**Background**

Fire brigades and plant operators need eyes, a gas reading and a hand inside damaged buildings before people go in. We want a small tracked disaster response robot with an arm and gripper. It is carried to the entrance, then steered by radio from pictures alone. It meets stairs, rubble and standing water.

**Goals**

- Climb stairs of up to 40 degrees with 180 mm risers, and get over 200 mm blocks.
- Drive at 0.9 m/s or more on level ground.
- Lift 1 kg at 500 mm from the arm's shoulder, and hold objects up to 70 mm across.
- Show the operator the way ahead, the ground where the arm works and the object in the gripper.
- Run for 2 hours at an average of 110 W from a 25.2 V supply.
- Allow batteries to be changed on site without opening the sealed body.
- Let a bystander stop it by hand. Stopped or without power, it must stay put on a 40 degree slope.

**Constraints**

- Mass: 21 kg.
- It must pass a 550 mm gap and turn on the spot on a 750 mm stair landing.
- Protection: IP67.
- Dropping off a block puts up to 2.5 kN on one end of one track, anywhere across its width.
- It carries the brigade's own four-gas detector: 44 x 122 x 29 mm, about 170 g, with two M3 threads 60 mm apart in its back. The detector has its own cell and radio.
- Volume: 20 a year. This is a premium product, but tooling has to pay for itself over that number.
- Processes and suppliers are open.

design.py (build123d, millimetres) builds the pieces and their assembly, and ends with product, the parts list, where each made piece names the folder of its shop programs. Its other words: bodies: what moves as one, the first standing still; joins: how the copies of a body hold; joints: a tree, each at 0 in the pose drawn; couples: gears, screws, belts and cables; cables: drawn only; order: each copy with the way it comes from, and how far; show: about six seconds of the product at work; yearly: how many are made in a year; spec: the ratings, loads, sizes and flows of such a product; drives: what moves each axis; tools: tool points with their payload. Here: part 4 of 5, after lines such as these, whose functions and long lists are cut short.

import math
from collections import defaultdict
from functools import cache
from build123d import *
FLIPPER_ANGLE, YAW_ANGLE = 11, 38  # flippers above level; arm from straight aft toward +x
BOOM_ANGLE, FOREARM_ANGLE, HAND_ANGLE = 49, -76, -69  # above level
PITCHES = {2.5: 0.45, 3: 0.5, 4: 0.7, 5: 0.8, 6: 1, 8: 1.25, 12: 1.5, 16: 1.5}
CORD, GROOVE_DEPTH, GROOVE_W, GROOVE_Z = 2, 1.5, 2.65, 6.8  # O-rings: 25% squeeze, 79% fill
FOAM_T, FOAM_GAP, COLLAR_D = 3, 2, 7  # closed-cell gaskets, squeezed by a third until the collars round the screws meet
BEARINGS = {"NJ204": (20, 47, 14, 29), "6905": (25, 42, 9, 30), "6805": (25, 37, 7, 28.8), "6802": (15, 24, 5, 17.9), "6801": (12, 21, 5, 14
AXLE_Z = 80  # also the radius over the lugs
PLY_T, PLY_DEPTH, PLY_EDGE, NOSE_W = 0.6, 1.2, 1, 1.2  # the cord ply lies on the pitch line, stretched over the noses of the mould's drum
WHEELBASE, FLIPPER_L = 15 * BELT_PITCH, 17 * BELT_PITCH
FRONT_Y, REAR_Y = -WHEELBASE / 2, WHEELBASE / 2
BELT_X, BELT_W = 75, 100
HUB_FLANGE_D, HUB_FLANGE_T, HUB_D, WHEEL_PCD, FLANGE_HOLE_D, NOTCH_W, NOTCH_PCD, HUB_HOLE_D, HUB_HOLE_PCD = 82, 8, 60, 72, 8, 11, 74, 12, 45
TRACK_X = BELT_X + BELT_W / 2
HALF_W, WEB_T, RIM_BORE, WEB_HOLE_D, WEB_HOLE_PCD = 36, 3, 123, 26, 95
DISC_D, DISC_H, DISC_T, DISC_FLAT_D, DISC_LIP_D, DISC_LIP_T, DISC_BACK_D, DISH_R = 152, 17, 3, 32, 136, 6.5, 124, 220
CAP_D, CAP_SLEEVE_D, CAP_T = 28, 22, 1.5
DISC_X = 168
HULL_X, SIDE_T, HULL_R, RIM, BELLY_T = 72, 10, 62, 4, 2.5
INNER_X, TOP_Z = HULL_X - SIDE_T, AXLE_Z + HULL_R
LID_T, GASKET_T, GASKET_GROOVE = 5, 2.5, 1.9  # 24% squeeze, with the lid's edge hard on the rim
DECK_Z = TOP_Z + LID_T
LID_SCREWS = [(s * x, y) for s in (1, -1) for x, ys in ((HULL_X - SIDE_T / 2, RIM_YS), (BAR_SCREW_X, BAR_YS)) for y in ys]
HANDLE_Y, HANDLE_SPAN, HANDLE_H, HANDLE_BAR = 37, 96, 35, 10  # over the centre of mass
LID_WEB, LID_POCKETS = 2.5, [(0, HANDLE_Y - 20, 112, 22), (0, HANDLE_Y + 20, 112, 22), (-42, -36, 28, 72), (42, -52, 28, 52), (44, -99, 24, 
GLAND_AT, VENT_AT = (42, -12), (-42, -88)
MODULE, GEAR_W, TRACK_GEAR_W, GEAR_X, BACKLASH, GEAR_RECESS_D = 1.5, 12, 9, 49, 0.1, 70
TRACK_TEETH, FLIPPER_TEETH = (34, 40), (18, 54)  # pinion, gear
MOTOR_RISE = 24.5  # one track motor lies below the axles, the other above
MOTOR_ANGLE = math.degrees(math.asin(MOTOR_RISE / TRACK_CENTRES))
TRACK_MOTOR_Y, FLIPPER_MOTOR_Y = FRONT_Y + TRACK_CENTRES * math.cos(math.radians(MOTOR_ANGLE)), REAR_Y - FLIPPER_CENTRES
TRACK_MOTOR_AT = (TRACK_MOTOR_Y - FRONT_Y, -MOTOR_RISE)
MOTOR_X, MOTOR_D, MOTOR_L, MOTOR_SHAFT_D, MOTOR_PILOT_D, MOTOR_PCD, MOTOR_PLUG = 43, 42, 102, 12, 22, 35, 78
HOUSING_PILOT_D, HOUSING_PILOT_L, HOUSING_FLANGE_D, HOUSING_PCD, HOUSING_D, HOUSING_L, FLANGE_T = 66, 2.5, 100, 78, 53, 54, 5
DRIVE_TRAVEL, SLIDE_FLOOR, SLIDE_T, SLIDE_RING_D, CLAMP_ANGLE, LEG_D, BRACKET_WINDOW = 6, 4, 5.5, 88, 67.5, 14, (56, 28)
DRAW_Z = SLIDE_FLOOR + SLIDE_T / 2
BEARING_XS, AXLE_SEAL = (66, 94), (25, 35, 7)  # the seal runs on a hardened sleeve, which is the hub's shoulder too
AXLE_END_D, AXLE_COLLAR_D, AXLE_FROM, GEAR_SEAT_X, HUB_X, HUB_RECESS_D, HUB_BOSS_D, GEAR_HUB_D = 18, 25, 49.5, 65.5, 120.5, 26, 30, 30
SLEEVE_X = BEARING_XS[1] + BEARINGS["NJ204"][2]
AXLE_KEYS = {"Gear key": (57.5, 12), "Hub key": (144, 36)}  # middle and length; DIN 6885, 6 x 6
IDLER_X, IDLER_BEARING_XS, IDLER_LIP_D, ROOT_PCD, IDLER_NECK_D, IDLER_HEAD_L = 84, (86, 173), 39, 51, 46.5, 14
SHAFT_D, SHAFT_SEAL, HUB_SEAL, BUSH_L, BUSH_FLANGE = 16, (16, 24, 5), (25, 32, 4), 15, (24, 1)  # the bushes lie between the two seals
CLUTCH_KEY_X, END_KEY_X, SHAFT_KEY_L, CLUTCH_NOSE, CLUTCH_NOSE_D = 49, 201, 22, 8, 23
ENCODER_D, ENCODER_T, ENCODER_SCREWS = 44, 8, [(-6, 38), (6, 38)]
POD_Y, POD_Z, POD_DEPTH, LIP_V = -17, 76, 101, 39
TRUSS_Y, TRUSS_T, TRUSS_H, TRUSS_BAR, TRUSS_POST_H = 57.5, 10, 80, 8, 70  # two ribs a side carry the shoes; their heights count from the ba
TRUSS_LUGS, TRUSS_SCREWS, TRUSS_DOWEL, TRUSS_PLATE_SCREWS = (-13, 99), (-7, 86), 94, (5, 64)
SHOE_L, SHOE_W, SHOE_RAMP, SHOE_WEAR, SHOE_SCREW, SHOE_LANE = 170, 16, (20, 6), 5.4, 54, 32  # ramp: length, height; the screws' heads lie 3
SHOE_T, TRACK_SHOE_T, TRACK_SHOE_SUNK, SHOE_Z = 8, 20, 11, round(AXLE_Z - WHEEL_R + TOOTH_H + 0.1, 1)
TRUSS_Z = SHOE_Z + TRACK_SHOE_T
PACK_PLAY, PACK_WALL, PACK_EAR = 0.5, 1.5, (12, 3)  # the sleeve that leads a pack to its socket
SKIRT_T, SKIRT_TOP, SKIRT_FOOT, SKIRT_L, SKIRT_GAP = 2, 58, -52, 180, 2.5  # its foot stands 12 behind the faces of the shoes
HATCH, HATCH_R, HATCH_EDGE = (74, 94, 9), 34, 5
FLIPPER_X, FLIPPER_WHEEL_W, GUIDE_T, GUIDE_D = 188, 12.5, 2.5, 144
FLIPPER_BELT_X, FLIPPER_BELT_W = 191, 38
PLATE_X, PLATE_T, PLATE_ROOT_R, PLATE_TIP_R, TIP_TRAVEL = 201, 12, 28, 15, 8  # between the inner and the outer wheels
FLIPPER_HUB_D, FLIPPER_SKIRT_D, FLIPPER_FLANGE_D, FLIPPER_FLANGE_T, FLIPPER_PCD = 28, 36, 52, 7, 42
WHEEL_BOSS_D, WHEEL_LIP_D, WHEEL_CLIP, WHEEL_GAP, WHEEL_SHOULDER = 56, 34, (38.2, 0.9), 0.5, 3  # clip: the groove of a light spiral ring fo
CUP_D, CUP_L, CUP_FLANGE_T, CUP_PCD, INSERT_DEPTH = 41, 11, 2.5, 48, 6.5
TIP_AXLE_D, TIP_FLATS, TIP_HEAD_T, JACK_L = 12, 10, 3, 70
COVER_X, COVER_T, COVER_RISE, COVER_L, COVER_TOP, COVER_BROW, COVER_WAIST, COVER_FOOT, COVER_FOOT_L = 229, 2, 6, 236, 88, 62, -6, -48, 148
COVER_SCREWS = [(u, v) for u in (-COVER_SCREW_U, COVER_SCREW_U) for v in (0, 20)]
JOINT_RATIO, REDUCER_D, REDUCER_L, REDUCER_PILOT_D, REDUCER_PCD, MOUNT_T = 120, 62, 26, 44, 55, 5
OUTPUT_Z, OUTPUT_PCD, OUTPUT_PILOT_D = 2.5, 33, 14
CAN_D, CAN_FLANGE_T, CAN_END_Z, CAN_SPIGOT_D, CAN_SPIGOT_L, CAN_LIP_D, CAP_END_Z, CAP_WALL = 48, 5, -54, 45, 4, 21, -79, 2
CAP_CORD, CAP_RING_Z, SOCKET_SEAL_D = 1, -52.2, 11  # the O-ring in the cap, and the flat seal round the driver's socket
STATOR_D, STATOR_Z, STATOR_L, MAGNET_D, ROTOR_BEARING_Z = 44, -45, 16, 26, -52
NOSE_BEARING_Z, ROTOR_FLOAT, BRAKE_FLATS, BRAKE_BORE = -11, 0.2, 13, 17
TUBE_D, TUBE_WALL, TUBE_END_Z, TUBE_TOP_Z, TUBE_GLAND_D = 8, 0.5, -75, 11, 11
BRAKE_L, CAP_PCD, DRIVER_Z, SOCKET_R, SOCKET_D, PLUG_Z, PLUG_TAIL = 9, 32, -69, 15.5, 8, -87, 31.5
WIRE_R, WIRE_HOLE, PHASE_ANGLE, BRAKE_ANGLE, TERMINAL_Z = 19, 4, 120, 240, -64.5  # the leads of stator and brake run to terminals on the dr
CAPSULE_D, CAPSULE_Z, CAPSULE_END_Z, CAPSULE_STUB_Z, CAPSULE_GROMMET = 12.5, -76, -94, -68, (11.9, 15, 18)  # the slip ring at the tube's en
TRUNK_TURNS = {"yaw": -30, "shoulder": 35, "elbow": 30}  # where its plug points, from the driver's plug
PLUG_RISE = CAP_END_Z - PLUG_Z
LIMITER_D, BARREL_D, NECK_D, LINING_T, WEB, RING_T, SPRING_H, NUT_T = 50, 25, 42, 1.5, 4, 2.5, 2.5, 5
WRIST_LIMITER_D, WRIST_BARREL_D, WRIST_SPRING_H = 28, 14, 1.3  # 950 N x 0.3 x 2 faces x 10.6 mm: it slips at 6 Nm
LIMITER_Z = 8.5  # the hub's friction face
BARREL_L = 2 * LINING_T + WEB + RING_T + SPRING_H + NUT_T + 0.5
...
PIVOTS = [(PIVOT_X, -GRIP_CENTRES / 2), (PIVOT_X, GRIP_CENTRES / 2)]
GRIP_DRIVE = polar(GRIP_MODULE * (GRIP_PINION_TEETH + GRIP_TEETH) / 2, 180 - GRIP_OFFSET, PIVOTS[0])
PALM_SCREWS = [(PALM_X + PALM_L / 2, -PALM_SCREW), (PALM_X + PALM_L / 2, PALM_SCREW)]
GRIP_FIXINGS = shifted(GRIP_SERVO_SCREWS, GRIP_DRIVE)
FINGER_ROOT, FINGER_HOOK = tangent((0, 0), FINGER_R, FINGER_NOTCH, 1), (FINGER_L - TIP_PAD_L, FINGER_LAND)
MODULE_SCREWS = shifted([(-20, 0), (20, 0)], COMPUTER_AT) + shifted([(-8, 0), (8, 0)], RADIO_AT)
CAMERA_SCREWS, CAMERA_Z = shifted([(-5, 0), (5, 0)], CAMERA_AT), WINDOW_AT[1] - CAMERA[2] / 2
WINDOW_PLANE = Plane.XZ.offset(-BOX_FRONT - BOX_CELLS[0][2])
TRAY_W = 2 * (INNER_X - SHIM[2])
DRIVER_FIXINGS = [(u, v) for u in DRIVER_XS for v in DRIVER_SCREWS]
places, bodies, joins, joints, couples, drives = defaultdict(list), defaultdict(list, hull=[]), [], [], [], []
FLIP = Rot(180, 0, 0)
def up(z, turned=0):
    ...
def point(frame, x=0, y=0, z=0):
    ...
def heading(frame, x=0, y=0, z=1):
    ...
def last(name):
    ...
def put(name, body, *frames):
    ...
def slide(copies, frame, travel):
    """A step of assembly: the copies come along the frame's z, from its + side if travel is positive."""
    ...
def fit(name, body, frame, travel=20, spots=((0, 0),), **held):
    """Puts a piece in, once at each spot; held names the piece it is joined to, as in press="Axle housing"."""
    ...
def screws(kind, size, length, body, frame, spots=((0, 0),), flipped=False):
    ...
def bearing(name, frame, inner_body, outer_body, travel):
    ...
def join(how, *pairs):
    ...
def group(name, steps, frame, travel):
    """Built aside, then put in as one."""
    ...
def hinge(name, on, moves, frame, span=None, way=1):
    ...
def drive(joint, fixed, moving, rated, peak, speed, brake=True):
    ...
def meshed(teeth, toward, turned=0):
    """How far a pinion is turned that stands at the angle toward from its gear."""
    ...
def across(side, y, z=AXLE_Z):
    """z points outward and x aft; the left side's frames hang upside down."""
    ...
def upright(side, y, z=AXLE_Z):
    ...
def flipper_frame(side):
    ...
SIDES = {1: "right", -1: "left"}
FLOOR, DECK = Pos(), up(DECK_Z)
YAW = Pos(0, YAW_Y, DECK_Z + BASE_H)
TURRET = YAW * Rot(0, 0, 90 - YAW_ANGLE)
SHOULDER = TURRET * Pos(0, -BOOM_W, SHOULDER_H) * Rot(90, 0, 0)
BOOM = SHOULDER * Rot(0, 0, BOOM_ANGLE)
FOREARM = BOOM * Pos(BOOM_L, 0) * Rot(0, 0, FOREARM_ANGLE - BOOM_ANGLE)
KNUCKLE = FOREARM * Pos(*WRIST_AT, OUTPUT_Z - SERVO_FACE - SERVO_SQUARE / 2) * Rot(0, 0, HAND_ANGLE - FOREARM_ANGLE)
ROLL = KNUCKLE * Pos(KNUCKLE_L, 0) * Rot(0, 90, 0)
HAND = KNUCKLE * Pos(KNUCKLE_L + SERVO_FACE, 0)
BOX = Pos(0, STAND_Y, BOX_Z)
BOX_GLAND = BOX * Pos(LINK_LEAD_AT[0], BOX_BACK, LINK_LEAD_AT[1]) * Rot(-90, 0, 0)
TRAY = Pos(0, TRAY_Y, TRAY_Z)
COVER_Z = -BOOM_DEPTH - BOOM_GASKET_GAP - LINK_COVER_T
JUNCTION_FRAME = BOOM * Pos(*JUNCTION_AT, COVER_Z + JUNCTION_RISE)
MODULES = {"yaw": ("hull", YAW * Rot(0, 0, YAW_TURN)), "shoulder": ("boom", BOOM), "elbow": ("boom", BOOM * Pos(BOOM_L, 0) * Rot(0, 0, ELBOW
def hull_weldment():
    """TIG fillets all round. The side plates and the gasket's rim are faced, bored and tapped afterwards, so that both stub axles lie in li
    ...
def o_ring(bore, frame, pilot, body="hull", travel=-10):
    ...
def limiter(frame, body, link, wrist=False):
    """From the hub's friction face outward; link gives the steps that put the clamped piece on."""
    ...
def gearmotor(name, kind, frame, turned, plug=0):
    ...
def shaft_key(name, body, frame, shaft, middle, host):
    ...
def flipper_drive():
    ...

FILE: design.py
def track_drive(side):
    """Gives the motor on its bracket, and the steps that put the axle in and clamp both to the side plate."""
    name, axle = SIDES[side], across(side, FRONT_Y)
    wheel, motor = f"drive wheel {name}", axle * Pos(*TRACK_MOTOR_AT, MOTOR_X)
    rotor, turned = f"track motor {name}", meshed(TRACK_TEETH, -MOTOR_ANGLE)
    geared = [fit("Track motor bracket", "hull", axle * up(MOTOR_X)), *gearmotor(rotor, "Track", motor, turned),
              fit("Track pinion", rotor, motor * up(GEAR_X - MOTOR_X, turned), glue="Track gearmotor shaft")]
    spindle = [fit("Drive axle", wheel, axle * up(AXLE_FROM))]
    for x, travel in zip(BEARING_XS, (-32, 82)):
        spindle.append(bearing("NJ204", axle * up(x), wheel, "hull", travel))
        join("press", ("Inner ring NJ204", "Drive axle"))
    spindle.append(fit("Seal sleeve", wheel, axle * up(SLEEVE_X), 70, glue="Drive axle"))
    keys = [shaft_key(key, wheel, axle, AXLE_END_D, middle, "Drive axle") for key, (middle, _) in AXLE_KEYS.items()]
    cartridge = [*spindle, fit("Axle housing", "hull", axle * up(INNER_X), 110),
                 fit("Circlip 47", "hull", axle * up(BEARING_XS[0] - 1.75), -20, snap="Axle housing"),
                 fit("Axle seal", "hull", axle * up(INNER_X + HOUSING_L - AXLE_SEAL[2]), 70, press="Axle housing"), *keys, fit("Drive gear", wheel, axle * up(GEAR_X), -20),
                 fit("End washer", wheel, axle * up(GEAR_X) * FLIP), screws("Button screw", 6, 16, wheel, axle * up(GEAR_X - 2), flipped=True)]
    steps = [fit(f"O-ring {SLIDE_RING_D}", "hull", axle * up(INNER_X + SLIDE_FLOOR - GROOVE_DEPTH + CORD / 2)), *group(f"axle cartridge {name}", cartridge, axle, 35),
             screws("Sealing screw", 5, 20, "hull", axle * up(INNER_X + SLIDE_FLOOR + SLIDE_T), CLAMP_SCREWS),
             screws("Screw", 3, 20, "hull", axle * Pos(-HULL_R, 0, INNER_X + DRAW_Z) * Rot(0, -90, 0))]
    hinge(f"track {name}", "hull", wheel, axle * up(TRACK_X), way=side)
    hinge(rotor, "hull", rotor, motor, way=side)
    couples.append({"follows": rotor, "drive": f"track {name}", "ratio": -TRACK_TEETH[1] / TRACK_TEETH[0], "between": [last("Track pinion"), last("Drive gear")]})
    drive(f"track {name}", "Track gearmotor", "Track gearmotor shaft", 7, 14, 840)
    return {"group": rotor, "steps": geared}, steps


def track_drives():
    """The two motors nest, so they go into the nose together."""
    motors, axles = zip(*map(track_drive, SIDES))
    return [*motors, {"put": [f"@{motor['group']}" for motor in motors], "path": [[0, 45, 0], [0, 0, 120]]}, *axles[0], *axles[1]]


def electronics():
    tray, screw_z = [fit("Tray", "hull", TRAY), fit("Board standoff", "hull", TRAY, -22, BOARD_HOLES, press="Tray")], TRAY_Z + TRAY_SCREWS[0][1]
    for side in SIDES:
        tray.append(fit("Clinch nut", "hull", across(side, TRAY_Y, screw_z) * up(TRAY_W / 2 - TRAY_T) * FLIP, 5, [(u, 0) for u, _ in TRAY_SCREWS], press="Tray"))
    tray += [fit("Motor driver", "hull", TRAY * up(TRAY_T), 30, [(x, 0) for x in DRIVER_XS]),
             screws("Button screw", 3, 6, "hull", TRAY, DRIVER_FIXINGS, True),
             fit("Power board", "hull", TRAY * up(BOARD_RISE)), screws("Button screw", 3, 6, "hull", TRAY * up(BOARD_RISE + BOARD[2]), BOARD_HOLES)]
    steps = group("electronics", tray, FLOOR, 120)
    for side in SIDES:
        socket = [copy for name in ("Battery socket", "Socket cushion", "Socket insert") for copy in put(name, "hull", across(side, POD_Y, POD_Z) * up(HULL_X))]
        steps += [slide(put("Tray shim", "hull", upright(side, TRAY_Y, screw_z) * up(TRAY_W / 2)), FLOOR, 110),
                  screws("Sealing screw", 4, 12, "hull", upright(side, 0) * up(HULL_X - 4.5), [(side * y, v) for y, v in TRAY_FIXINGS]), slide(socket, across(side, 0), 20)]
    sink = upright(-1, RESISTOR_Y) * up(INNER_X) * FLIP
    nuts = put("Nut M4", "hull", *[sink * Pos(u, v, RESISTOR_BASE) * Rot(0, 0, 90) for u, v in RESISTOR_SCREWS])
    return steps + [*group("brake resistor", [fit("Brake resistor", "hull", sink), slide(nuts, sink, 12)], FLOOR, 90),
                    screws("Sealing screw", 4, 12, "hull", sink * up(4.5 - SIDE_T), RESISTOR_SCREWS, True)]


def wheel_half(frame, body, inner):
    """The inner half is turned 45 degrees, so that the two sets of screws miss each other."""
    seat = frame * up(TRACK_X) * (FLIP * Rot(0, 0, 45) if inner else Pos()) * up(HUB_FLANGE_T / 2)
    return [fit("Wheel half", body, seat, 70), screws("Flange screw", 5, 10, body, seat * up(WEB_T), bolt_circle(WHEEL_PCD, 4))]


def belt(name, body, frame, travel, facings):
    # A belt runs round its wheels, but is listed with the frame that carries them
    moulding = [slide(put(f"{name} tooth facing", body, *[frame * up(z) for z in facings]), frame, 20), fit(f"{name} cord ply", body, frame, BELT_W), fit(f"{name} belt", body, frame, BELT_W)]
    joins.extend([last(f"{name} belt"), insert, "overmould"] for step in moulding[:2] for insert in step["put"])
    return group(last(f"{name} belt").lower(), moulding, frame, travel)


def centre_cap(frame, body):
    return [fit("Centre cap", body, frame), screws("Button screw", 6, 16, body, frame * up(DISC_T + CAP_T))]


def slide_shoe(frame, body):
    return [fit("Slide shoe", body, frame, 10), screws("Button screw", 4, 8, body, frame * up(SHOE_T - SHOE_WEAR), SHOE_SCREWS)]


def battery_pod(side):
    """The ribs lead the load on the shoes into the hull; the pack lies between them and carries none of it."""
    wall, pod = upright(side, 0) * up(HULL_X), upright(side, POD_Y, POD_Z) * up(HULL_X)
    ribs = [Plane((side * HULL_X, way * TRUSS_Y, TRUSS_Z), x_dir=(side, 0, 0), z_dir=(0, -side, 0)).location for way in (-1, 1)]
    steps = [fit("Dowel", "hull", wall * up(-SIDE_T), 21, truss_feet(TRUSS_DOWEL), press=f"Side plate {SIDES[side]}"), *[slide(put("Pod rib", "hull", rib), wall, 15) for rib in ribs],
             screws("Screw", 5, 16, "hull", wall * up(TRUSS_BAR), truss_feet(*TRUSS_SCREWS)),
             fit("Battery sleeve", "hull", pod, POD_DEPTH + 5), screws("Button screw", 4, 8, "hull", pod * up(PACK_EAR[1]), HATCH_SCREWS)]
    for lane in SHOE_LANES:
        shoe = Plane((side * (HULL_X + lane), 0, TRUSS_Z), x_dir=(0, 1, 0), z_dir=(0, 0, -1)).location
        steps += [fit("Track shoe", "hull", shoe, 10), screws("Screw", 4, 16, "hull", shoe * up(TRACK_SHOE_T - TRACK_SHOE_SUNK), TRACK_SHOE_SCREWS)]
    return steps


def track(side):
    name, front, rear, pod = SIDES[side], across(side, FRONT_Y), across(side, REAR_Y), upright(side, POD_Y, POD_Z) * up(HULL_X)
    wheel, idler, width = f"drive wheel {name}", f"idler {name}", BEARINGS["6905"][2]
    steps = battery_pod(side)
    steps += group(wheel, [fit("Drive hub", wheel, front * up(TRACK_X)), *wheel_half(front, wheel, True)], front, 100)
    driving = last("Wheel half")
    hub = [fit("Idler hub", idler, rear * up(TRACK_X)), *wheel_half(rear, idler, True), bearing("6905", rear * up(IDLER_BEARING_XS[0]), "hull", idler, 105)]
    join("press", ("Outer ring 6905", "Idler hub"))
    hub += [fit("Idler spacer", idler, rear * up(IDLER_BEARING_XS[0] + width), 100), bearing("6905", rear * up(IDLER_BEARING_XS[1]), "hull", idler, 20)]
    join("press", ("Outer ring 6905", "Idler hub"))
    steps += [*group(idler, hub, rear, 150), fit("Circlip 25", "hull", rear * up(IDLER_BEARING_XS[1] + width), 40), *belt("Main", "hull", across(side, 0) * up(BELT_X), 150, FACING_ZS)]
    joins.append([last("Circlip 25"), f"Stub axle-{list(SIDES).index(side) + 1}", "snap"])
    hinge(idler, "hull", idler, rear * up(TRACK_X), way=side)
    inner_facing = f"Main tooth facing-{len(places['Main tooth facing']) - 1}"
    couples.extend({"follows": idler, "drive": f"track {name}", "between": [last("Wheel half"), driving], "belt": layer} for layer in (last("Main belt"), inner_facing))
    steps += wheel_half(front, wheel, False)
    driving = last("Wheel half")
    steps += wheel_half(rear, idler, False)
    couples.extend({"follows": idler, "drive": f"track {name}", "between": [last("Wheel half"), driving], "belt": last(layer)} for layer in ("Main belt", "Main tooth facing"))
    skirt, hatch = across(1, 0) * up(side * (HULL_X + POD_DEPTH + SKIRT_T / 2) - SKIRT_T / 2), pod * up(POD_DEPTH + SKIRT_T)
    plate = [slide(put("Track side plate", "hull", skirt), pod, 20), fit("Clinch nut", "hull", pod * up(POD_DEPTH) * FLIP, 5, HATCH_SCREWS, press="Track side plate")]
    steps += [*group(f"track side plate {name}", plate, pod, 20), screws("Button screw", 4, 8, "hull", upright(side, 0) * up(HULL_X + POD_DEPTH + SKIRT_T), SKIRT_SCREWS)]
    heads = hatch * up(HATCH[2] - 5)
    pack = [fit("Battery hatch", "hull", hatch), fit("Battery", "hull", hatch * FLIP), screws("Screw", 4, 10, "hull", heads, BATTERY_SCREWS)]
    return steps + [*group(f"battery {name}", pack, pod, 105), screws("Screw", 4, 12, "hull", heads, HATCH_SCREWS), fit("Wheel disc", wheel, front * up(DISC_X)),
                    *centre_cap(front * up(DISC_X), wheel)]


def flipper_wheel(piece, wheel, axle, way):
    """A wheel on its bearing, beside the plate's outer (way 1) or inner face (way -1); the cup's flange is next to the plate."""
    middle, width = PLATE_X + PLATE_T / 2, BEARINGS["6805"][2]
    seat = axle * up(middle + way * (PLATE_T / 2 + WHEEL_SHOULDER)) * (Pos() if way > 0 else FLIP)
    cup = seat * up(WHEEL_GAP - WHEEL_SHOULDER) * FLIP
    steps = [fit(piece, wheel, axle * up(PLATE_FACE + WHEEL_GAP if way > 0 else FLIPPER_X)), fit("Insert", wheel, cup * up(-CUP_FLANGE_T), 8, CUP_SCREWS, press=piece),
             fit("Bearing cup", wheel, cup, 15), screws("Flush screw", 3, 8, wheel, cup, CUP_SCREWS), bearing("6805", seat, "flippers", wheel, -width - 5),
             fit("Spiral ring", wheel, seat * FLIP, 5, snap="Bearing cup")]
    join("press", ("Outer ring 6805", "Bearing cup"))
    hinge(wheel, "flippers", wheel, axle * up(middle), way=math.copysign(1, heading(axle)[0]))
    return group(wheel, steps, axle, 25 * way)


def flipper(side):
    """The belt runs on a wheel at each side of the plate and on a shoe above and below it, so that it pulls and bears in the plate's plane."""
    name, rear, root = SIDES[side], across(side, REAR_Y), flipper_frame(side)
    tip, idler, cap_x = root * Pos(FLIPPER_L, 0) * Rot(0, 0, -side * FLIPPER_ANGLE), f"idler {name}", PLATE_FACE + SEAT_L - DISC_T
    hub = [fit("Flipper hub", "flippers", root * up(PLATE_X)), fit("Hub seal", "flippers", root * up(HUB_SEAL_X), -6, press="Flipper hub")]
    steps = [fit("Root wheel", idler, rear * up(FLIPPER_X), 45), screws("Flange screw", 4, 12, idler, rear * up(FLIPPER_X + WEB_T), bolt_circle(ROOT_PCD, 4)),
             shaft_key("Shaft key", "flippers", flipper_frame(1), SHAFT_D, side * END_KEY_X, "Flipper shaft"), *group(f"flipper hub {name}", hub, root, 40)]
    jack = root * Pos(FLIPPER_L - TIP_AXLE_D / 2 - JACK_L, 0, PLATE_X + PLATE_T / 2) * Rot(0, -90, 0)  # its head lies clear of the wheels, for a spanner
    arm = [fit("Flipper plate", "flippers", root * up(PLATE_X)), {"put": put("Jack bolt", "flippers", jack), "path": [heading(jack, z=18), heading(root, z=20)]}]
    for way in (1, -1):
        arm += slide_shoe(root * Pos(FLIPPER_L / 2, way * POST_H, PLATE_X + PLATE_T / 2) * Rot(-90 * way, 0, 0), "flippers")
    loop = flipper_frame(1) * Pos(FLIPPER_L / 2, 0, side * (FLIPPER_BELT_X + FLIPPER_BELT_W / 2) - FLIPPER_BELT_W / 2)
    arm += [fit("Tip spacer", "flippers", tip * up(PLATE_X) * FLIP), *flipper_wheel("Tip wheel", f"tip wheel {name}", tip, -1),
            fit("Tip axle", "flippers", root * Pos(FLIPPER_L, 0, PLATE_X - TIP_SEAT), -35),
            *belt("Flipper", "flippers", loop, side * 45, [PLY_EDGE]), fit("Tip spacer", "flippers", tip * up(PLATE_FACE)), *flipper_wheel("Outer wheel", f"outer tip wheel {name}", tip, 1),
            *centre_cap(tip * up(PLATE_FACE + TIP_SEAT - DISC_T), "flippers")]
    runs = [(f"tip wheel {name}", idler, last("Tip wheel"), last("Root wheel")), (f"outer tip wheel {name}", idler, last("Outer wheel"), last("Root wheel"))]
    cover = root * Pos(FLIPPER_L / 2, 0) * Rot(0, 0, 90 - 90 * side)
    steps += [*group(f"flipper {name}", arm, root, 40), screws("Flush screw", 5, 18, "flippers", root * up(PLATE_FACE), bolt_circle(FLIPPER_PCD, 4, 45)),
              *flipper_wheel("Outer wheel", f"outer root wheel {name}", rear, 1), *centre_cap(root * up(cap_x), "flippers"),
              fit("Cover spacer", "flippers", cover * up(PLATE_FACE), 20, COVER_SCREWS), fit("Flipper cover", "flippers", cover * up(COVER_X)),
              screws("Flange screw", 4, 30, "flippers", cover * up(COVER_X + COVER_RISE + COVER_T), COVER_SCREWS)]
    runs.append((f"outer root wheel {name}", f"tip wheel {name}", last("Outer wheel"), last("Tip wheel")))
    couples.extend({"follows": follower, "drive": driver, "between": wheels, "belt": last(layer)} for follower, driver, *wheels in runs for layer in ("Flipper belt", "Flipper tooth facing"))
    return steps


def joint_module(name, output, ratio, head, link):
    """Reducer, motor, brake, encoders and driver behind the mounting face, the limiter's hub before it; the tube's head stands in the frame link. 0.3 Nm x 120 x 0.7 gives 25 Nm."""
    (case, frame), rotor, pillars = MODULES[name], f"{name} rotor", bolt_circle(CAP_PCD, 3, 60)
    # All pressing is done on the bench: the dowels with an anvil in the empty flexspline cup, the 6802 with the shaft standing on its nose. The housing then slides over that bearing
    reducer = [slide(put("Reducer case", case, frame) + put("Reducer output", output, frame), frame, -70),
               fit("Hub dowel", output, frame * up(OUTPUT_Z - 7), 15, HUB_DOWELS, press="Reducer output"), bearing("6801", frame * up(NOSE_BEARING_Z), rotor, output, -20)]
    spindle = [fit("Rotor shaft", rotor, frame), fit("Rotor", rotor, frame, -40, glue="Rotor shaft"), bearing("6802", frame * up(ROTOR_BEARING_Z), rotor, case, -20),
               fit("Wave generator", rotor, frame, 20, glue="Rotor shaft")]
    can = [fit("Motor housing", case, frame), fit("Stator", case, frame, 25, glue="Motor housing")]
    join("press", ("Outer ring 6801", "Reducer output"), ("Inner ring 6802", "Rotor shaft"))
    join("glue", ("Outer ring 6802", "Motor housing"))
    join("glue", ("Motor housing", "Reducer case"))  # flange sealant; the screws carry
    steps = [*group(f"{name} reducer", reducer, frame, -70), *group(rotor, spindle, frame, -30), *group(f"{name} stator", can, frame, -55)]
    steps += [screws("Screw", 3, 35, case, frame * up(CAN_FLANGE_Z), bolt_circle(REDUCER_PCD, 6), True),
              slide(put("Brake", case, frame) + put("Brake disc", rotor, frame), frame, -25), fit("Motor encoder ring", rotor, frame, -15, glue="Rotor shaft"), fit("Joint driver", case, frame, -15),
              fit("Socket seal", case, frame * Pos(SOCKET_R, 0, CAP_END_Z + CAP_WALL + FLAT_SEAL_GAP - FLAT_SEAL_T), -12), fit("Cap O-ring", case, frame * up(CAP_RING_Z), -6, snap="Motor housing"),
              o_ring(TUBE_GLAND_D, frame * up(OUTPUT_Z + 2 - GROOVE_W / 2), "Reducer output", output, 6),
              fit("Limiter hub", output, frame * up(LIMITER_Z)), screws("Screw", 3, 8, output, frame * up(LIMITER_Z - 3.2), bolt_circle(OUTPUT_PCD, 6))]
    tube = [fit(head, output, link), fit("Cable seal", output, frame * up(TUBE_TOP_Z), -15, press=head), fit("Cable tube", output, frame, -10, glue=head)]
    cap = [fit("Motor cap", case, frame), fit("Grommet", case, frame * up(CAP_END_Z) * FLIP, 6, snap="Motor cap")]
    steps += [*group(f"{name} tube", tube, frame, 105), fit("Output encoder ring", output, frame, -8, glue="Cable tube"), *group(f"{name} cap", cap, frame, -40),
              screws("Sealing screw", 2.5, 30, case, frame * up(CAP_END_Z), pillars, True), slide(put("Capsule stator", case, frame) + put("Capsule rotor", output, frame), frame, -30)]
    join("glue", ("Capsule rotor", "Cable tube"))
    join("press", ("Capsule stator", "Grommet"))
    hinge(rotor, case, rotor, frame)
    couples.append({"follows": rotor, "drive": name, "ratio": ratio, "between": [last("Wave generator"), last("Reducer output")], "unit": True})
    drive(name, "Stator", "Rotor", 25, 35, 30 if name == "yaw" else 20)
    return steps


def plug_on(socket):
    """The frame of an angled plug whose socket stands out along -z; its lead leaves toward +x."""
    return socket * Pos(-SOCKET_R, 0, -CAP_END_Z)


TRUNK_PLUGS = {name: (case, plug_on(frame * up(CAPSULE_END_Z, TRUNK_TURNS[name]))) for name, (case, frame) in MODULES.items()}
UPRIGHT_SOCKET = SHOULDER * Pos(0, LEAD_LEVEL - UPRIGHT_L, LINK_Z)
TRUNK_PLUGS["upright"] = "turret", plug_on(UPRIGHT_SOCKET * up(LEAD_LEVEL - PLUG_RISE, 90) * FLIP)


def module_plugs(name):
    return [fit("Driver plug", *MODULES[name], -8), fit("Trunk plug", *TRUNK_PLUGS[name], -8)]


def deck():
    """The deck is finished on the bench with its six leads in it. It stands on a track while they are plugged into the power board;
    then it is tilted up on the left rim, and their slack is coiled and tied under it."""
    yaw, hood = MODULES["yaw"][1], DECK * Pos(0, HOOD_Y, FOAM_GAP)
    charge, switch = [hood * Pos(*port, HOOD[2]) for port in HOOD_PORTS]
    switches = [fit("Switch hood", "hull", hood), fit("Insert", "hull", hood * up(-FOAM_GAP) * FLIP, 8, [(u, -v) for u, v in HOOD_SCREWS], press="Switch hood"),
                fit("Charging socket", "hull", charge), fit("Main switch", "hull", switch), *[fit("Panel nut", "hull", port * up(-HOOD_WALL, 90) * FLIP, 15) for port in (charge, switch)]]
    lid = [fit("Deck lid", "hull", DECK), fit("Gland", "hull", DECK, 20, [GLAND_AT, (0, STAND_Y)]), fit("Lead seal", "hull", DECK, 8, HOOD_WAYS, press="Deck lid"),
           fit("Cable tie", "hull", DECK * up(-LID_WEB) * FLIP, 10, [(x, -y) for x, y in TIES], glue="Deck lid"),
           fit("Stand", "hull", DECK * Pos(0, STAND_Y), 30), screws("Screw", 4, 10, "hull", DECK * Pos(0, STAND_Y, -LID_T), bolt_circle(STAND_PCD, 4, 45), True),
           fit("Hood gasket", "hull", hood * up(-FOAM_GAP)), *group("hood", switches, DECK, 10), screws("Sealing screw", 3, 10, "hull", hood * up(-FOAM_GAP - LID_T), HOOD_SCREWS, True),
           fit("Vent", "hull", DECK * Pos(*VENT_AT)), fit("Handle", "hull", DECK * Pos(0, HANDLE_Y)), screws("Sealing screw", 5, 14, "hull", DECK * Pos(0, HANDLE_Y, -LID_T), HANDLE_SCREWS, True)]
    base = [fit("Arm base", "hull", yaw * up(-BASE_H)), o_ring(BASE_PILOT_D, yaw * up(BASE_RING_Z - BASE_H), "Arm base"),
            *joint_module("yaw", "turret", -JOINT_RATIO, "Tube head", TURRET * Rot(0, 0, -90)), *module_plugs("yaw")]
    lid += [*group("arm base", base, DECK, 60), screws("Screw", 4, 10, "hull", DECK * Pos(0, YAW_Y, MOUNT_T), bolt_circle(BASE_PCD, 6, 30))]
    join("glue", ("Reducer case", "Arm base"), ("Stand", "Deck lid"))  # flange sealant; the screws carry
    hinge("yaw", "hull", "turret", YAW, [YAW_ANGLE - 120, YAW_ANGLE + 120])
    turret = [fit("Turret", "turret", TURRET * up(LINK_Z)), fit("Turret dowel", "turret", SHOULDER * Pos(0, -UPRIGHT_L, LINK_Z - 6), 8, TURRET_DOWELS, press="Turret")]
    return [fit("Deck gasket", "hull", up(TOP_Z)), *group("deck", lid, DECK, 60), screws("Button screw", 4, 12, "hull", DECK, LID_SCREWS),
            *limiter(yaw * up(LIMITER_Z), "turret", group("turret", turret, TURRET, 30))]

def boom():
    """The boom is wired and closed on the bench. The lead that hangs from the shoulder's tube goes through the upright with the limiter's hub, and is plugged in there before the cover goes on."""
    cover, turret_top = BOOM * up(COVER_Z), TURRET * up(LINK_Z + LINK_H)
    floor = SHOULDER * Pos(0, -UPRIGHT_L, LINK_Z + LINK_FLOOR)
    steps = [fit("Turret lid", "turret", turret_top), screws("Button screw", 2.5, 6, "turret", turret_top * up(LINK_COVER_T), TURRET_LID_SCREWS),
             screws("Button screw", 2.5, 5, "turret", turret_top * up(LINK_COVER_T, -90), HEAD_SCREWS),
             *group("upright", [fit("Upright", "turret", SHOULDER * up(LINK_Z)), fit("Trunk socket", "turret", UPRIGHT_SOCKET, -25),
                                fit("Trunk socket nut", "turret", UPRIGHT_SOCKET * up(LINK_FLOOR))], SHOULDER, 20), screws("Screw", 4, 16, "turret", floor, TURRET_SCREWS)]
    bench = [fit("Boom", "boom", BOOM), *joint_module("shoulder", "turret", JOINT_RATIO, "Long tube head", SHOULDER * Rot(0, 0, -90)),
             *joint_module("elbow", "forearm", -JOINT_RATIO, "Tube head", FOREARM * Rot(0, 0, FOREARM_LEAD_ANGLE)), fit("Boom gasket", "boom", BOOM * up(-BOOM_DEPTH - BOOM_GASKET_T), -90)]
    joins.extend([copy, last("Boom"), "glue"] for copy in bodies["boom"] if copy.startswith("Reducer case"))  # flange sealant; the screws carry
    ways = lambda *leads: [(BOOM_WAYS[lead][0], -BOOM_WAYS[lead][1]) for lead in leads]
    lid = [fit("Boom cover", "boom", cover), fit("Junction standoff", "boom", cover * Pos(*JUNCTION_AT), -16, JUNCTION_HOLES, press="Boom cover"),
           fit("Cover grommet", "boom", cover * FLIP, 6, ways("shoulder", "elbow", "camera"), snap="Boom cover"), fit("Trunk grommet", "boom", cover * FLIP, 6, ways("trunk", "wrist"), snap="Boom cover"),
           fit("Junction board", "boom", JUNCTION_FRAME), screws("Button screw", 3, 6, "boom", JUNCTION_FRAME * up(JUNCTION[2]), JUNCTION_HOLES),
           fit("Overview camera", "boom", cover * Pos(*EYE_AT, LINK_COVER_T) * Rot(0, 0, EYE_LOOK)), screws("Button screw", 3, 6, "boom", cover, EYE_SCREWS, True)]
    bench += [*group("boom cover", lid, BOOM, -90), screws("Button screw", 2.5, 8, "boom", cover, BOOM_COVER_SCREWS, True), *module_plugs("shoulder"), *module_plugs("elbow"),
              fit("Plug seal", "boom", BOOM * Pos(*PLUG_AT, MOUNT_T), 8), fit("Service plug", "boom", BOOM * Pos(*PLUG_AT, MOUNT_T + FLAT_SEAL_GAP), 8)]
    shoulder = limiter(BOOM * up(LIMITER_Z), "turret", [])
    bench.append(shoulder.pop(0))
    hinge("shoulder", "turret", "boom", BOOM, [-75, 105])
    holder = SHOULDER * up(LINK_Z + UPRIGHT_H)
    detector = holder * Pos(*DETECTOR_AT, LINK_COVER_T)
    unit = [copy for name in ("Gas detector", "Detector display", "Detector filter cap") for copy in put(name, "turret", detector)]
    carrier = [fit("Detector holder", "turret", holder), slide(unit, holder, 35), screws("Button screw", 3, 6, "turret", holder, DETECTOR_FIXINGS, True)]
    steps += [*group("boom", bench, BOOM, -40), *shoulder, fit("Trunk plug", *TRUNK_PLUGS["upright"], -20),
              *group("detector", carrier, holder, 20), screws("Button screw", 2.5, 6, "turret", holder * up(LINK_COVER_T), UPRIGHT_SCREWS),
              screws("Button screw", 2.5, 5, "turret", holder * up(LINK_COVER_T, -90), HEAD_SCREWS)]
    fold = FOREARM_ANGLE - BOOM_ANGLE
    hinge("elbow", "boom", "forearm", FOREARM, [-160 - fold, 120 - fold])
    return steps + limiter(MODULES["elbow"][1] * up(LIMITER_Z), "forearm", forearm())


def wrist_servo(case, moving, frame, turned, output):
    return [slide(put(case, "knuckle", frame) + put(moving, output, frame * Rot(0, 0, turned)), frame, PITCH_SERVO_L + 2),
            screws("Screw", 2.5, 8, "knuckle", frame * up(SERVO_FLANGE_T), SERVO_CORNERS)]


def forearm():
    bend, hub, floor = HAND_ANGLE - FOREARM_ANGLE, FOREARM * Pos(*WRIST_AT, LIMITER_Z), FOREARM * up(LINK_Z + LINK_FLOOR)
    wrist = [fit("Knuckle", "knuckle", KNUCKLE), *wrist_servo("Wrist servo", "Wrist servo flange", KNUCKLE * up(SERVO_SQUARE / 2), -bend, "forearm"),
             *wrist_servo("Roll servo", "Roll servo shaft", ROLL, 0, "hand"), fit("Wrist limiter hub", "forearm", hub), screws("Screw", 2.5, 8, "forearm", hub * up(-2.7), SERVO_SCREWS)]
    hinge("wrist", "forearm", "knuckle", KNUCKLE, [-110 - bend, 110 - bend])
    hinge("hand roll", "knuckle", "hand", ROLL)
    drive("wrist", "Wrist servo", "Wrist servo flange", 3, 4.8, 45)  # 0.011 Nm x 540 x 0.5; the limiter slips at 6
    drive("hand roll", "Roll servo", "Roll servo shaft", 2, 3.5, 90, False)  # 0.015 Nm x 240 x 0.55; without a brake it gives way to a knock
    link = [fit("Forearm", "forearm", FOREARM * up(LINK_Z)), fit("Stop pin", "forearm", floor * Pos(*WRIST_STOP_AT, -WRIST_STOP[1]), -10, press="Forearm"),
            fit("Long cable bush", "forearm", floor * Pos(*WRIST_LEAD_AT), 10, glue="Forearm")]
    return group("forearm", wrist + limiter(hub, "forearm", group("forearm link", link, FOREARM, 25), True), FOREARM, 30)


def finger_pads(frame, body):
    """One on each face of the notch, and one on the land."""
    notch, steps = Vector(FINGER_NOTCH), []
    for end, way in ((FINGER_ROOT, -1), (FINGER_HOOK, 1)):
        along = (Vector(end) - notch).normalized()
        face = Plane(notch + along * (PAD_FROM + PAD_L / 2), x_dir=along, z_dir=along.rotate(Axis.Z, 90 * way))
        steps.append(fit("Finger pad", body, frame * face.location, 2, glue="Finger"))
    return steps + [fit("Tip pad", body, frame * Pos(FINGER_L - TIP_PAD_L / 2, FINGER_LAND) * Rot(-90, 0, 0), 3, glue="Finger")]


def gripper():
    top, far, near, palm = FOREARM * up(LINK_Z + LINK_H), HAND * up(-PALM_T / 2 - CHEEK_T), HAND * up(PALM_T / 2), ROLL * up(SERVO_FACE + PALM_X)
    servo, gears, rings, cap = HAND * Pos(*GRIP_DRIVE, -PALM_T / 2), GRIP_SERVO[2] + 1, ROLL * up(SERVO_FLANGE_T), top * up(LINK_COVER_T, FOREARM_LEAD_ANGLE)
    turned = meshed((GRIP_PINION_TEETH, GRIP_TEETH), 180 - GRIP_OFFSET)
    steps = [fit("Forearm cover", "forearm", top), screws("Button screw", 2.5, 6, "forearm", top * up(LINK_COVER_T), FOREARM_SCREWS),
             fit("Elbow cap", "forearm", cap), screws("Button screw", 2.5, 6, "forearm", cap * up(LINK_COVER_T), HEAD_SCREWS),
             slide(put("Slip ring stator", "knuckle", rings) + put("Slip ring rotor", "hand", rings), ROLL, 25), fit("Palm", "hand", palm, 10, glue="Roll servo shaft"),
             fit("Palm pin", "hand", palm * up(PALM_L / 2) * Rot(90, 0, 0) * up(-ROLL_PIN[1] / 2), ROLL_PIN[1] + 3, press="Palm")]
    join("glue", ("Slip ring stator", "Roll servo"), ("Slip ring rotor", "Roll servo shaft"))
    eye = far * FLIP * Pos(HAND_CAMERA_AT[0], -HAND_CAMERA[2] / 2, HAND_CAMERA_AT[1]) * Rot(-90, 0, HAND_CAMERA_TILT)
    camera = [fit("Camera bracket", "hand", far * FLIP), fit("Hand camera", "hand", eye), screws("Button screw", 3, 6, "hand", eye * up(-MOUNT_SHEET), HAND_CAMERA_SCREWS, True)]
    works = [fit("Servo cheek", "hand", far), fit("Finger bush", "hand", far, 6, PIVOTS, press="Servo cheek"),
             fit("Hand grommet", "hand", far * Pos(*HAND_LEAD_AT) * FLIP, 6, snap="Servo cheek"),
             slide(put("Gripper servo", "hand", servo) + put("Gripper servo shaft", "gripper pinion", servo * Rot(0, 0, turned)), HAND, 20),
             screws("Button screw", 3, 8, "hand", far, GRIP_FIXINGS[:2], True), *group("hand camera", camera, far, -10),
             screws("Button screw", 3, 10, "hand", far * up(-MOUNT_SHEET), GRIP_FIXINGS[2:], True), fit("Gripper pinion", "gripper pinion", servo * up(gears, turned), 10, glue="Gripper servo shaft")]
    meshes = [last("Gripper pinion")]
    for k, (name, pivot) in enumerate(zip(("gripper", "second finger"), PIVOTS)):
        axis, body = HAND * Pos(*pivot), f"finger {k + 1}"
        finger = axis * Rot(180 * k, 0, 0)
        works += [fit("Finger shaft", body, axis, 10), *group(body, [fit("Finger", body, finger, glue="Finger shaft"), *finger_pads(finger, body)], HAND, 40),
                  fit("Finger gear", body, axis * up(gears - PALM_T / 2, 180 * k), 12, glue="Finger shaft")]
        hinge(name, "hand", body, axis, None if k else [0, GRIP_RANGE], -1)
        meshes.append(last("Finger gear"))
    hinge("gripper pinion", "hand", "gripper pinion", servo, way=-1)
    couples.extend({"follows": name, "drive": "gripper", "ratio": ratio, "between": [gear, meshes[1]]}
                   for name, gear, ratio in (("gripper pinion", meshes[0], -GRIP_TEETH / GRIP_PINION_TEETH), ("second finger", meshes[2], -1)))
    drive("gripper", "Gripper servo", "Gripper servo shaft", 3.3, 4.1, 40)  # 1.8 Nm x 29 / 15 x 0.95: 40 N in each notch; its brake is the servo's self-locking worm
    guard = [fit("Perforated cheek", "hand", near), fit("Finger bush", "hand", near, 6, PIVOTS, press="Perforated cheek"),
             fit("Pinion bush", "hand", near, 6, [GRIP_DRIVE], press="Perforated cheek")]
    return steps + [{"group": "gripper", "steps": works}, {"put": ["@gripper"], "from": heading(HAND, 1, 0, 0), "travel": 22}, screws("Button screw", 3, 8, "hand", far, PALM_SCREWS, True),
                    *group("guard", guard, HAND, 5), screws("Button screw", 3, 8, "hand", near * up(CHEEK_T), PALM_SCREWS)]


def sensor_head():
    floor, rim, lid = BOX * up(BOX_FLOOR), BOX * up(BOX_H), BOX * up(BOX_H + FOAM_GAP)
    shelf = floor * up(SPREADER[2])
    box = [fit("Sensor box", "hull", BOX), fit("Insert", "hull", lid, 8, BOX_SCREWS, press="Sensor box"),
           fit("Camera", "hull", BOX * Pos(*CAMERA_AT, CAMERA_Z), 50), screws("Sealing screw", 3, 25, "hull", BOX, CAMERA_SCREWS, True),
           fit("Lens hood", "hull", BOX * Pos(CAMERA_AT[0], CAMERA_AT[1] - CAMERA[1] / 2 - LENS_L, WINDOW_AT[1] + LENS_RISE) * Rot(90, 0, 0), 10, glue="Camera"),
           fit("Window", "hull", BOX * WINDOW_PLANE.location * Pos(*WINDOW_AT, -WINDOW_T), 10, glue="Sensor box")]
    join("glue", ("Sensor box", "Stand"))  # flange sealant; the screws carry
    modules = [fit("Heat spreader", "hull", floor), fit("Short cable bush", "hull", shelf, 8, glue="Heat spreader"), fit("Computer", "hull", shelf * Pos(*COMPUTER_AT)),
               fit("Radio", "hull", shelf * Pos(*RADIO_AT)), screws("Flush screw", 3, 8, "hull", floor, MODULE_SCREWS, True)]
    stop = lid * Pos(*STOP_AT)
    cover = [fit("Sensor lid", "hull", lid), fit("Stop button seal", "hull", stop * up(BOX_LID_T)), fit("Stop button", "hull", stop * up(BOX_LID_T + FLAT_SEAL_GAP), 30),
             fit("Stop button nut", "hull", stop * FLIP, 25)]
    rack = DECK * Pos(*RACK_AT) * Rot(0, 0, RACK_ANGLE)
    return [*group("sensor box", box, BOX, 20), *group("modules", modules, BOX, 70), screws("Screw", 4, 12, "hull", shelf, bolt_circle(STAND_PCD, 4, 45)),
            fit("Angled gland", "hull", BOX_GLAND * up(0, GLAND_AIM), 12), fit("Gland nut", "hull", BOX_GLAND * up(-BOX_WALL) * FLIP, 8),
            fit("Sensor gasket", "hull", rim), *group("sensor lid", cover, BOX, 30), screws("Button screw", 3, 10, "hull", lid * up(BOX_LID_T), BOX_SCREWS),
            fit("Perforated bracket", "hull", rack), screws("Button screw", 3, 8, "hull", rack * up(RACK_T), RACK_SCREWS)]


order = [*hull_weldment(), *flipper_drive(), *track_drives(), *electronics(), *track(1), *track(-1), *flipper(1), *flipper(-1), *deck(), *boom(), *gripper(), *sensor_head()]


# ================================================================ Cables
def run(body, frame, *corners):
    return [(body, Vector(point(frame, *corner))) for corner in corners]


def cable(diameter, corners, finish="black rubber"):
    """Straight runs between the corners, joined by bends of 3.3 diameters."""
    ways = [(b - a).normalized() for (_, a), (_, b) in zip(corners, corners[1:])]
    through = [(*corners[0], ways[0])]
    for (body, corner), before, after in zip(corners[1:], ways, ways[1:]):
        half, radius = math.radians(before.get_angle(after)) / 2, 3.3 * diameter
        if half < 0.01:
            through.append((body, corner, after))
            continue
        middle = corner + (after - before).normalized() * radius * (1 / math.cos(half) - 1)
        through += [(body, corner - before * radius * math.tan(half), before), (body, middle, (before + after).normalized()), (body, corner + after * radius * math.tan(half), after)]
    through.append((*corners[-1], ways[-1]))
    return {"d": diameter, "finish": finish, "through": [[body, [round(v, 2) for v in spot], [round(v, 4) for v in way]] for body, spot, way in through]}


def in_hull(*corners):
    return run("hull", FLOOR, *corners)


def from_board(plug, height):
    """Straight up from a plug of the power board."""
    x, y = BOARD_PLUGS[plug][0], BOARD_PLUGS[plug][1] + TRAY_Y
    return in_hull((x, y, TRAY_Z + BOARD_RISE + BOARD[2]), (x, y, height))


def from_junction(plug, depth):
    """Straight out of a plug of the junction board, along the inside of the boom, and out through the cover to this depth."""
    (end, v), way = JUNCTION_PLUGS[plug], BOOM_WAYS[plug]
    return (run("boom", JUNCTION_FRAME, *[(end * (JUNCTION[0] / 2 + reach), v, JUNCTION_LEVEL) for reach in (0, 22)])
            + run("boom", BOOM, (*way, COVER_Z + JUNCTION_RISE + JUNCTION_LEVEL), (*way, depth)))


def to_plug(body, frame):
    return run(body, frame, (PLUG_TAIL, 0, PLUG_Z))


def service_loop(plug):
    """From the power board in one turn through both ties under the deck."""
    height, tied, *corners = DECK_LOOPS[plug]
    return from_board(plug, height) + in_hull(*[(x, y, tied) for x, y in corners])


def wrist_coil():
    """Round the wrist servo, from the side of the elbow back to it, and into the servo's tail."""
    (first, end), count, tail = COIL_ZS, 22, OUTPUT_Z - SERVO_FACE - PITCH_SERVO_L
    turns = [(*polar(COIL_R / math.cos(math.pi / 8), 180 + 67.5 + 45 * k, WRIST_AT), first + (end - first) * k / (count - 1)) for k in range(count)]
    return (run("forearm", FOREARM, (*WRIST_LEAD_AT, first), *turns, (*WRIST_LEAD_AT, end), (*WRIST_LEAD_AT, end - 27), (*WRIST_AT, end - 27))
            + run("knuckle", FOREARM, (*WRIST_AT, tail)))


def harness():
    level, fore, aft = TRAY_Z + TRAY_T + DRIVER[2] / 2, TRAY_Y - DRIVER[1] / 2, TRAY_Y + DRIVER[1] / 2  # the drivers' plugs
    plug_x, plug_y, trunk_z, lead_z = MOTOR_PLUG - MOTOR_X, TRACK_MOTOR_Y + MOTOR_D / 2 + 1, CAPSULE_END_Z - PLUG_RISE, LINK_Z + LEAD_LEVEL
    yaw_drop, encoder_x, (gland_x, gland_y) = polar(45, YAW_TURN, (0, YAW_Y)), ENCODER_T / 2 - INNER_X, GLAND_AT
    (lead_x, lead_level), computer_top = LINK_LEAD_AT, BOX_FLOOR + SPREADER[2] + COMPUTER[2]
    eye_z, ring_x, grip_y = -PALM_T / 2 - CHEEK_T - HAND_CAMERA_AT[1], KNUCKLE_L + SERVO_FLANGE_T + 1.7, GRIP_DRIVE[1] + GRIP_SERVO[1] / 2
    loop = {plug: tied for plug, (_, tied, *_) in DECK_LOOPS.items()}
    found = []
    for side, name in SIDES.items():
        x = -side * plug_x
        found += [cable(4.5, from_board(f"battery {name}", POD_Z) + in_hull((side * (HULL_X - 16), POD_Y, POD_Z))),
                  cable(4.5, from_board(f"track {name}", 90) + in_hull((x, 57.5, 90), (x, 57.5, level), (x, aft, level)))]
    found += [
        cable(3.5, from_board("flipper", 88) + in_hull((0, -56, 88), (0, -56, level), (0, fore, level))),
        cable(5, in_hull((-plug_x, plug_y, AXLE_Z - MOTOR_RISE), (-plug_x, -53, AXLE_Z - MOTOR_RISE), (-plug_x, -40, level), (-plug_x, fore, level))),
        cable(5, in_hull((plug_x, plug_y, AXLE_Z + MOTOR_RISE), (plug_x, -45.5, AXLE_Z + MOTOR_RISE), (plug_x, -45.5, level), (plug_x, fore, level))),
        cable(4.5, in_hull((-plug_x, FLIPPER_MOTOR_Y, AXLE_Z + MOTOR_D / 2 + 1), (-plug_x, FLIPPER_MOTOR_Y, 118), (-4, 46, 118), (-4, 46, level), (-4, aft, level))),
        cable(3, from_board("encoder", 116) + in_hull((encoder_x, 50, 116), (encoder_x, REAR_Y - 10, 116))),
        cable(4, from_board("resistor", AXLE_Z) + in_hull((-20, RESISTOR_Y - 4, AXLE_Z), (BRAKE_RESISTOR[2] - INNER_X, RESISTOR_Y - 4, AXLE_Z))),
        cable(3, service_loop("yaw") + in_hull((*yaw_drop, loop["yaw"]), (*yaw_drop, DECK_Z + BASE_H + PLUG_Z)) + to_plug(*MODULES["yaw"])),
        cable(4, service_loop("stop") + in_hull((0, STAND_Y, loop["stop"])) + run("hull", BOX, (0, 0, 51), (STOP_AT[0] - 7, STOP_AT[1], 51))),
        cable(5, service_loop("link") + in_hull((gland_x, gland_y, loop["link"]), (gland_x, gland_y, 215))
              + run("hull", BOX_GLAND * up(GLAND_FOOT + GLAND_BEND_R, GLAND_AIM), (48, 0, 0), (0, 0, 0))
              + run("hull", BOX, (lead_x, 2, lead_level), (lead_x, 2, computer_top)), "green rubber"),
        cable(3, run("hull", BOX, (CAMERA_AT[0], CAMERA_AT[1] + CAMERA[1] / 2, 42), (CAMERA_AT[0], 6, 42), (34, 6, 42), (34, 6, computer_top))),
        cable(3, run("hull", BOX, (RADIO_AT[0] + RADIO[0] / 2, RADIO_AT[1], 14), (COMPUTER_AT[0] - COMPUTER[0] / 2, RADIO_AT[1], 14))),
        cable(4, service_loop("arm") + in_hull((-44, YAW_Y, loop["arm"]), (-44, YAW_Y, DECK_Z + BASE_H + trunk_z)) + to_plug(*TRUNK_PLUGS["yaw"])),
        cable(4, run("turret", TURRET, (0, 0, CAPSULE_STUB_Z), (0, 0, lead_z)) + run("turret", UPRIGHT_SOCKET, (0, 0, 0))),
        cable(4, to_plug(*TRUNK_PLUGS["upright"]) + run("turret", SHOULDER, (0, 0, lead_z), (0, 0, CAPSULE_STUB_Z))),
        cable(4, from_junction("trunk", trunk_z) + to_plug(*TRUNK_PLUGS["shoulder"])),
        cable(3, from_junction("shoulder", PLUG_Z) + to_plug(*MODULES["shoulder"])),
        cable(3, from_junction("elbow", PLUG_Z) + to_plug(*MODULES["elbow"])),
        cable(3, from_junction("camera", -42) + run("boom", BOOM, (*EYE_AT, -42), (*EYE_AT, COVER_Z + LINK_COVER_T))),
        cable(4, from_junction("wrist", trunk_z) + to_plug(*TRUNK_PLUGS["elbow"])),
        cable(4, run("forearm", FOREARM, (0, 0, CAPSULE_STUB_Z), (0, 0, lead_z), (*FOREARM_LEAD_AT, lead_z), (*WRIST_LEAD_AT, lead_z)) + wrist_coil()),
        cable(3, run("knuckle", KNUCKLE, (SERVO_D / 2, 0, -27), (ROLL_SOCKET, 0, -27), (ROLL_SOCKET, 0, -SERVO_D / 2))),
        cable(2, run("knuckle", KNUCKLE, (12, 6, -21), (ring_x, 6, -21), (ring_x, 6, -13.7))),
        cable(3, run("hand", HAND, (PALM_X - 0.5, 0, -PALM_LEAD), (GRIP_DRIVE[0] + GRIP_SERVO[1] / 2 - GRIP_SERVO[0], 0, -PALM_LEAD))),
        cable(2, run("hand", HAND, (HAND_CAMERA_AT[0], HAND_CAMERA[2] / 2, eye_z), (HAND_CAMERA_AT[0], PALM_W / 2, eye_z), (*HAND_LEAD_AT, eye_z), (*HAND_LEAD_AT, -10),
                      (HAND_LEAD_AT[0], grip_y, -10))),
    ]
    for plug, way in zip(("charge", "switch"), HOOD_WAYS):
        found.append(cable(3, service_loop(plug) + in_hull((*way, loop[plug]), (*way, DECK_Z + FOAM_GAP + HOOD[2] - 16))))
    for case, frame in MODULES.values():
        for diameter, angle, start in ((3, PHASE_ANGLE, STATOR_Z), (1.5, BRAKE_ANGLE, CAN_END_Z - 3)):
            found.append(cable(diameter, run(case, frame, (*polar(WIRE_R, angle), start), (*polar(WIRE_R, angle), TERMINAL_Z))))
    return found


# ================================================================ List of pieces
ORANGE, BLACK, ANODISED, BLACK_ANODISED, NICKEL = "#f06a14 paint", "black plastic", "aluminium", "black anodised", "nickel"
ALUMINIUM, SHEET, HARD_ALUMINIUM, ACETAL, STAINLESS, GEAR_STEEL = "aluminium 6061-T6", "aluminium 5052-H32", "aluminium 7075-T6", "acetal (POM)", "stainless steel 303", "alloy steel 42CrMo4"  # the last bought at 30 HRC
MADE = {
    (ALUMINIUM, ORANGE): ["Side plate right", "Side plate left", "Deck bar", "Deck lid", "Arm base", "Turret", "Upright", "Boom", "Forearm", "Knuckle", "Palm", "Perforated cheek", "Servo cheek"],
    (SHEET, ORANGE): ["Belly", "Turret lid", "Detector holder", "Boom cover", "Forearm cover", "Perforated bracket", "Camera bracket"],
    ("ABS", ORANGE): ["Battery hatch", "Flipper cover"],
    ("ASA", ORANGE): ["Sensor box", "Sensor lid", "Switch hood"],
    ("ASA", BLACK): ["Battery sleeve"],
    (ALUMINIUM, ANODISED): ["Motor bracket", "Track motor bracket", "Axle housing", "Drive hub", "Idler hub", "Idler spacer", "Steady cap", "Heat spreader", "Tube head", "Long tube head"],
    (ALUMINIUM, BLACK_ANODISED): ["Centre cap", "Motor housing", "Motor cap", "Service plug", "Stand", "Finger", "Pod rib", "Bearing cup"],
    (SHEET, BLACK_ANODISED): ["Track side plate", "Elbow cap"],
    (SHEET, ANODISED): ["Tray", "Tray shim"],
    (HARD_ALUMINIUM, BLACK_ANODISED): ["Flipper plate", "Limiter hub", "Wrist limiter hub", "Clutch hub"],
    (HARD_ALUMINIUM, ANODISED): ["Drive axle", "Stub axle", "Flipper hub", "Tip spacer"],
    (GEAR_STEEL, "blackened steel"): ["Track pinion", "Flipper pinion", "Drive gear", "Flipper gear"],
    (STAINLESS, "stainless steel"): ["Tip axle", "Rotor shaft"],
    (GEAR_STEEL, NICKEL): ["Flipper shaft", "Finger shaft", "Finger gear", "Gripper pinion"],
    ("stainless steel 304", "stainless steel"): ["Cable tube", "Pressure ring", "Wrist pressure ring"],
    (ACETAL, BLACK): ["Wheel half", "Root wheel", "Tip wheel", "Outer wheel", "Wheel disc", "Slide shoe", "Track shoe"],
    ("rubber NR", "black rubber"): ["Main belt", "Flipper belt", "Finger pad", "Tip pad"],
    ("rubber NBR", "black rubber"): ["Deck gasket", "Boom gasket"],
    ("foam", "black rubber"): ["Sensor gasket", "Hood gasket"],  # closed-cell EPDM
    ("acrylic", "clear"): ["Window"],
    ("FR4", "green plastic"): ["Power board", "Junction board"],
}
pieces = {name: {"folder": name.lower().replace(" ", "_"), "material": material, "finish": finish} for (material, finish), names in MADE.items() for name in names}


def threads(size, start, end, spots=((0, 0),), male=False, pitch=None):
    return [{"male": male, "d": size, "pitch": pitch or PITCHES[size], "from": [u, v, start], "to": [u, v, end]} for u, v in spots]


def bought(name, material, grams, finish=None, **more):
    return {"bought": name, "material": material, "grams": grams, "finish": finish or material, **more}


for name in ("Limiter hub", "Clutch hub"):
    pieces[name]["threads"] = threads(BARREL_D, BARREL_L, BARREL_L - BARREL_THREAD, male=True, pitch=1)
pieces["Wrist limiter hub"]["threads"] = threads(WRIST_BARREL_D, WRIST_BARREL_L, WRIST_BARREL_L - BARREL_THREAD, male=True, pitch=1)
pieces["Service plug"]["threads"] = threads(PLUG_THREAD, -MOUNT_T, -1.6, male=True, pitch=1)
pieces["Boom"]["threads"] = threads(PLUG_THREAD, MOUNT_T, 0, [PLUG_AT], pitch=1)
for kind, standard in (("Screw", "ISO4762"), ("Button screw", "ISO7380"), ("Flush screw", "ISO10642")):
    pieces |= {name: {"bought": f"{standard} {name.split()[-1]}", "finish": "stainless steel"} for name in places if name.startswith(f"{kind} M")}
for kind, title in (("Flange screw", "flanged button screw ISO 7380-2"), ("Sealing screw", "socket cap screw with O-ring under the head")):
    for name in [name for name in places if name.startswith(kind)]:
        size, length = map(float, name.split(" M")[1].split("x"))
        pieces[name] = bought(f"{title} M{size:g} x {length:g}", "stainless steel", round(0.006 * size**2 * (length + 2 * size), 1), threads=threads(size, 0, -length, male=True))
pieces |= {name: {"bought": f"ORING {name.split()[-1]}x{CORD}"} for name in places if name.startswith("O-ring")}
for ring in ("Inner", "Outer"):  # the 6805 in the flipper wheels are of the sealed kind, 2RS; the stock name says no more
    pieces |= {f"{ring} ring {size}": {"bought": f"BEARING {size}"} for size in ("6805", "6802", "6801")}
    pieces[f"{ring} ring 6905"] = bought("ball bearing 6905-2RS, 25 x 42 x 9", "steel", 14 if ring == "Inner" else 28)
    pieces[f"{ring} ring NJ204"] = bought("cylindrical roller bearing NJ 204, 20 x 47 x 14", "steel", 30 if ring == "Inner" else 80)
TRACK_MOTOR = "brushless motor 42 mm, 24 V 150 W, with 43:1 planetary head, brake and encoder"
FLIPPER_MOTOR = "flat brushless motor 40 mm, 24 V 60 W, with four-stage 285:1 planetary head, brake and encoder"
REDUCER = "hollow strain wave reducer size 17, 120:1, with cross roller bearing and oil seal"
JOINT_MOTOR, BRAKE = "frameless brushless motor 44 x 16, 24 V 40 W, 0.3 Nm", "spring-applied brake 40 mm, 24 V 3 W, 0.4 Nm"
WRIST_SERVO = "sealed planetary servo gearmotor 27 mm, 24 V (36 V at most) 6 W, 540:1, with brake, absolute encoder and CAN driver"
ROLL_SERVO, SLIP_RING_NAME = "sealed planetary servo gearmotor 27 mm, 24 V (36 V at most) 6 W, 240:1, with encoder and CAN driver", "sealed through-bore slip ring 10 x 30 x 14, four ways, 48 V 2 A"
GRIPPER_SERVO, ENCODER = "sealed self-locking worm servo 40 x 20 x 34, 24 V (36 V at most) 6 W, 1.8 Nm, CAN, hexagon shaft", "absolute ring encoder, 16 mm bore, 12 V 0.3 W, CAN"
CAPSULE = "sealed capsule slip ring 12.5 mm, twelve ways of 2 A joined to four, 48 V, with M8 socket on the stator and a lead on the rotor"
BATTERY_SOCKET = "sealed blind-mate battery connector M16, 24 V 16 A, floating 0.75 each way"
GAS_DETECTOR = "portable four-gas detector with its own cell and radio link"
for kind, motor in (("Track", TRACK_MOTOR), ("Flipper", FLIPPER_MOTOR)):
    pieces[f"{kind} gearmotor"] = bought(motor, "steel", 720, "blackened steel", threads=threads(4, 0, -8, bolt_circle(MOTOR_PCD, 4, 45)))
    pieces[f"{kind} gearmotor shaft"] = bought(motor, "steel", 30)

pieces |= {
    "Reducer case": bought(REDUCER, "steel", 270),
    "Reducer output": bought(REDUCER, "steel", 140, threads=threads(3, OUTPUT_Z, OUTPUT_Z - 7, bolt_circle(OUTPUT_PCD, 6))),
    "Wave generator": bought(REDUCER, "steel", 45),
    "Stator": bought(JOINT_MOTOR, "steel", 95, "copper"),
    "Rotor": bought(JOINT_MOTOR, "steel", 38),
    "Brake": bought(BRAKE, "steel", 55, "blackened steel"),
    "Brake disc": bought(BRAKE, "steel", 7),
    "Motor encoder ring": bought("magnetic encoder ring 12 x 16", "steel", 1.5, "blackened steel"),
    "Output encoder ring": bought("absolute magnetic encoder ring 8 x 16", "steel", 2, "blackened steel"),
    "Joint driver": bought("round servo driver 42 mm, 12 to 48 V, 5 A, CAN, with two encoder heads, brake output and M8 socket", "FR4", 14, "green plastic",
                           threads=threads(SOCKET_D, PLUG_Z + 2, CAP_END_Z, [(SOCKET_R, 0)], True, 1)),
    **dict.fromkeys(["Driver plug", "Trunk plug"], bought("sealed angled plug M8 x 1, four poles, 50 V 4 A", "PA6", 4, BLACK, threads=threads(SOCKET_D, CAP_END_Z - 0.5, PLUG_Z + 1.5, [(SOCKET_R, 0)], pitch=1))),
    "Capsule stator": bought(CAPSULE, "PA6", 6, BLACK, threads=threads(SOCKET_D, CAPSULE_END_Z - PLUG_RISE + 2, CAPSULE_END_Z, male=True, pitch=1)),
    "Capsule rotor": bought(CAPSULE, "PA6", 2, BLACK),
    "Trunk socket": bought("sealed panel socket M8 x 1, rear mounted, four poles, 50 V 4 A", "brass", 5, NICKEL, threads=threads(SOCKET_D, LEAD_LEVEL - 2, TRUNK_SOCKET[1], male=True, pitch=1)),
    "Trunk socket nut": bought("panel nut M8 x 1", "brass", 1, NICKEL, threads=threads(SOCKET_D, 0, 3, pitch=1)),
    "Wrist servo": bought(WRIST_SERVO, "aluminium", 165, BLACK),
    "Wrist servo flange": bought(WRIST_SERVO, "steel", 25, threads=threads(2.5, SERVO_FACE, SERVO_FACE - 6, SERVO_SCREWS)),
    "Roll servo": bought(ROLL_SERVO, "aluminium", 115, BLACK),
    "Roll servo shaft": bought(ROLL_SERVO, "steel", 18),
    "Slip ring stator": bought(SLIP_RING_NAME, "PA6", 9, BLACK),
    "Slip ring rotor": bought(SLIP_RING_NAME, "PA6", 6, BLACK),
    "Hand camera": bought("sealed wide-angle camera 9 to 36 V, 1 W, with its own radio link", "PC", 10, BLACK, threads=threads(3, 0, 6, HAND_CAMERA_SCREWS)),
    "Brake resistor": bought(f"thick-film power resistor SOT-227, {BRAKE_OHMS} ohm, 200 W on a heat sink, 500 W for 5 s", "aluminium", 30, BLACK),
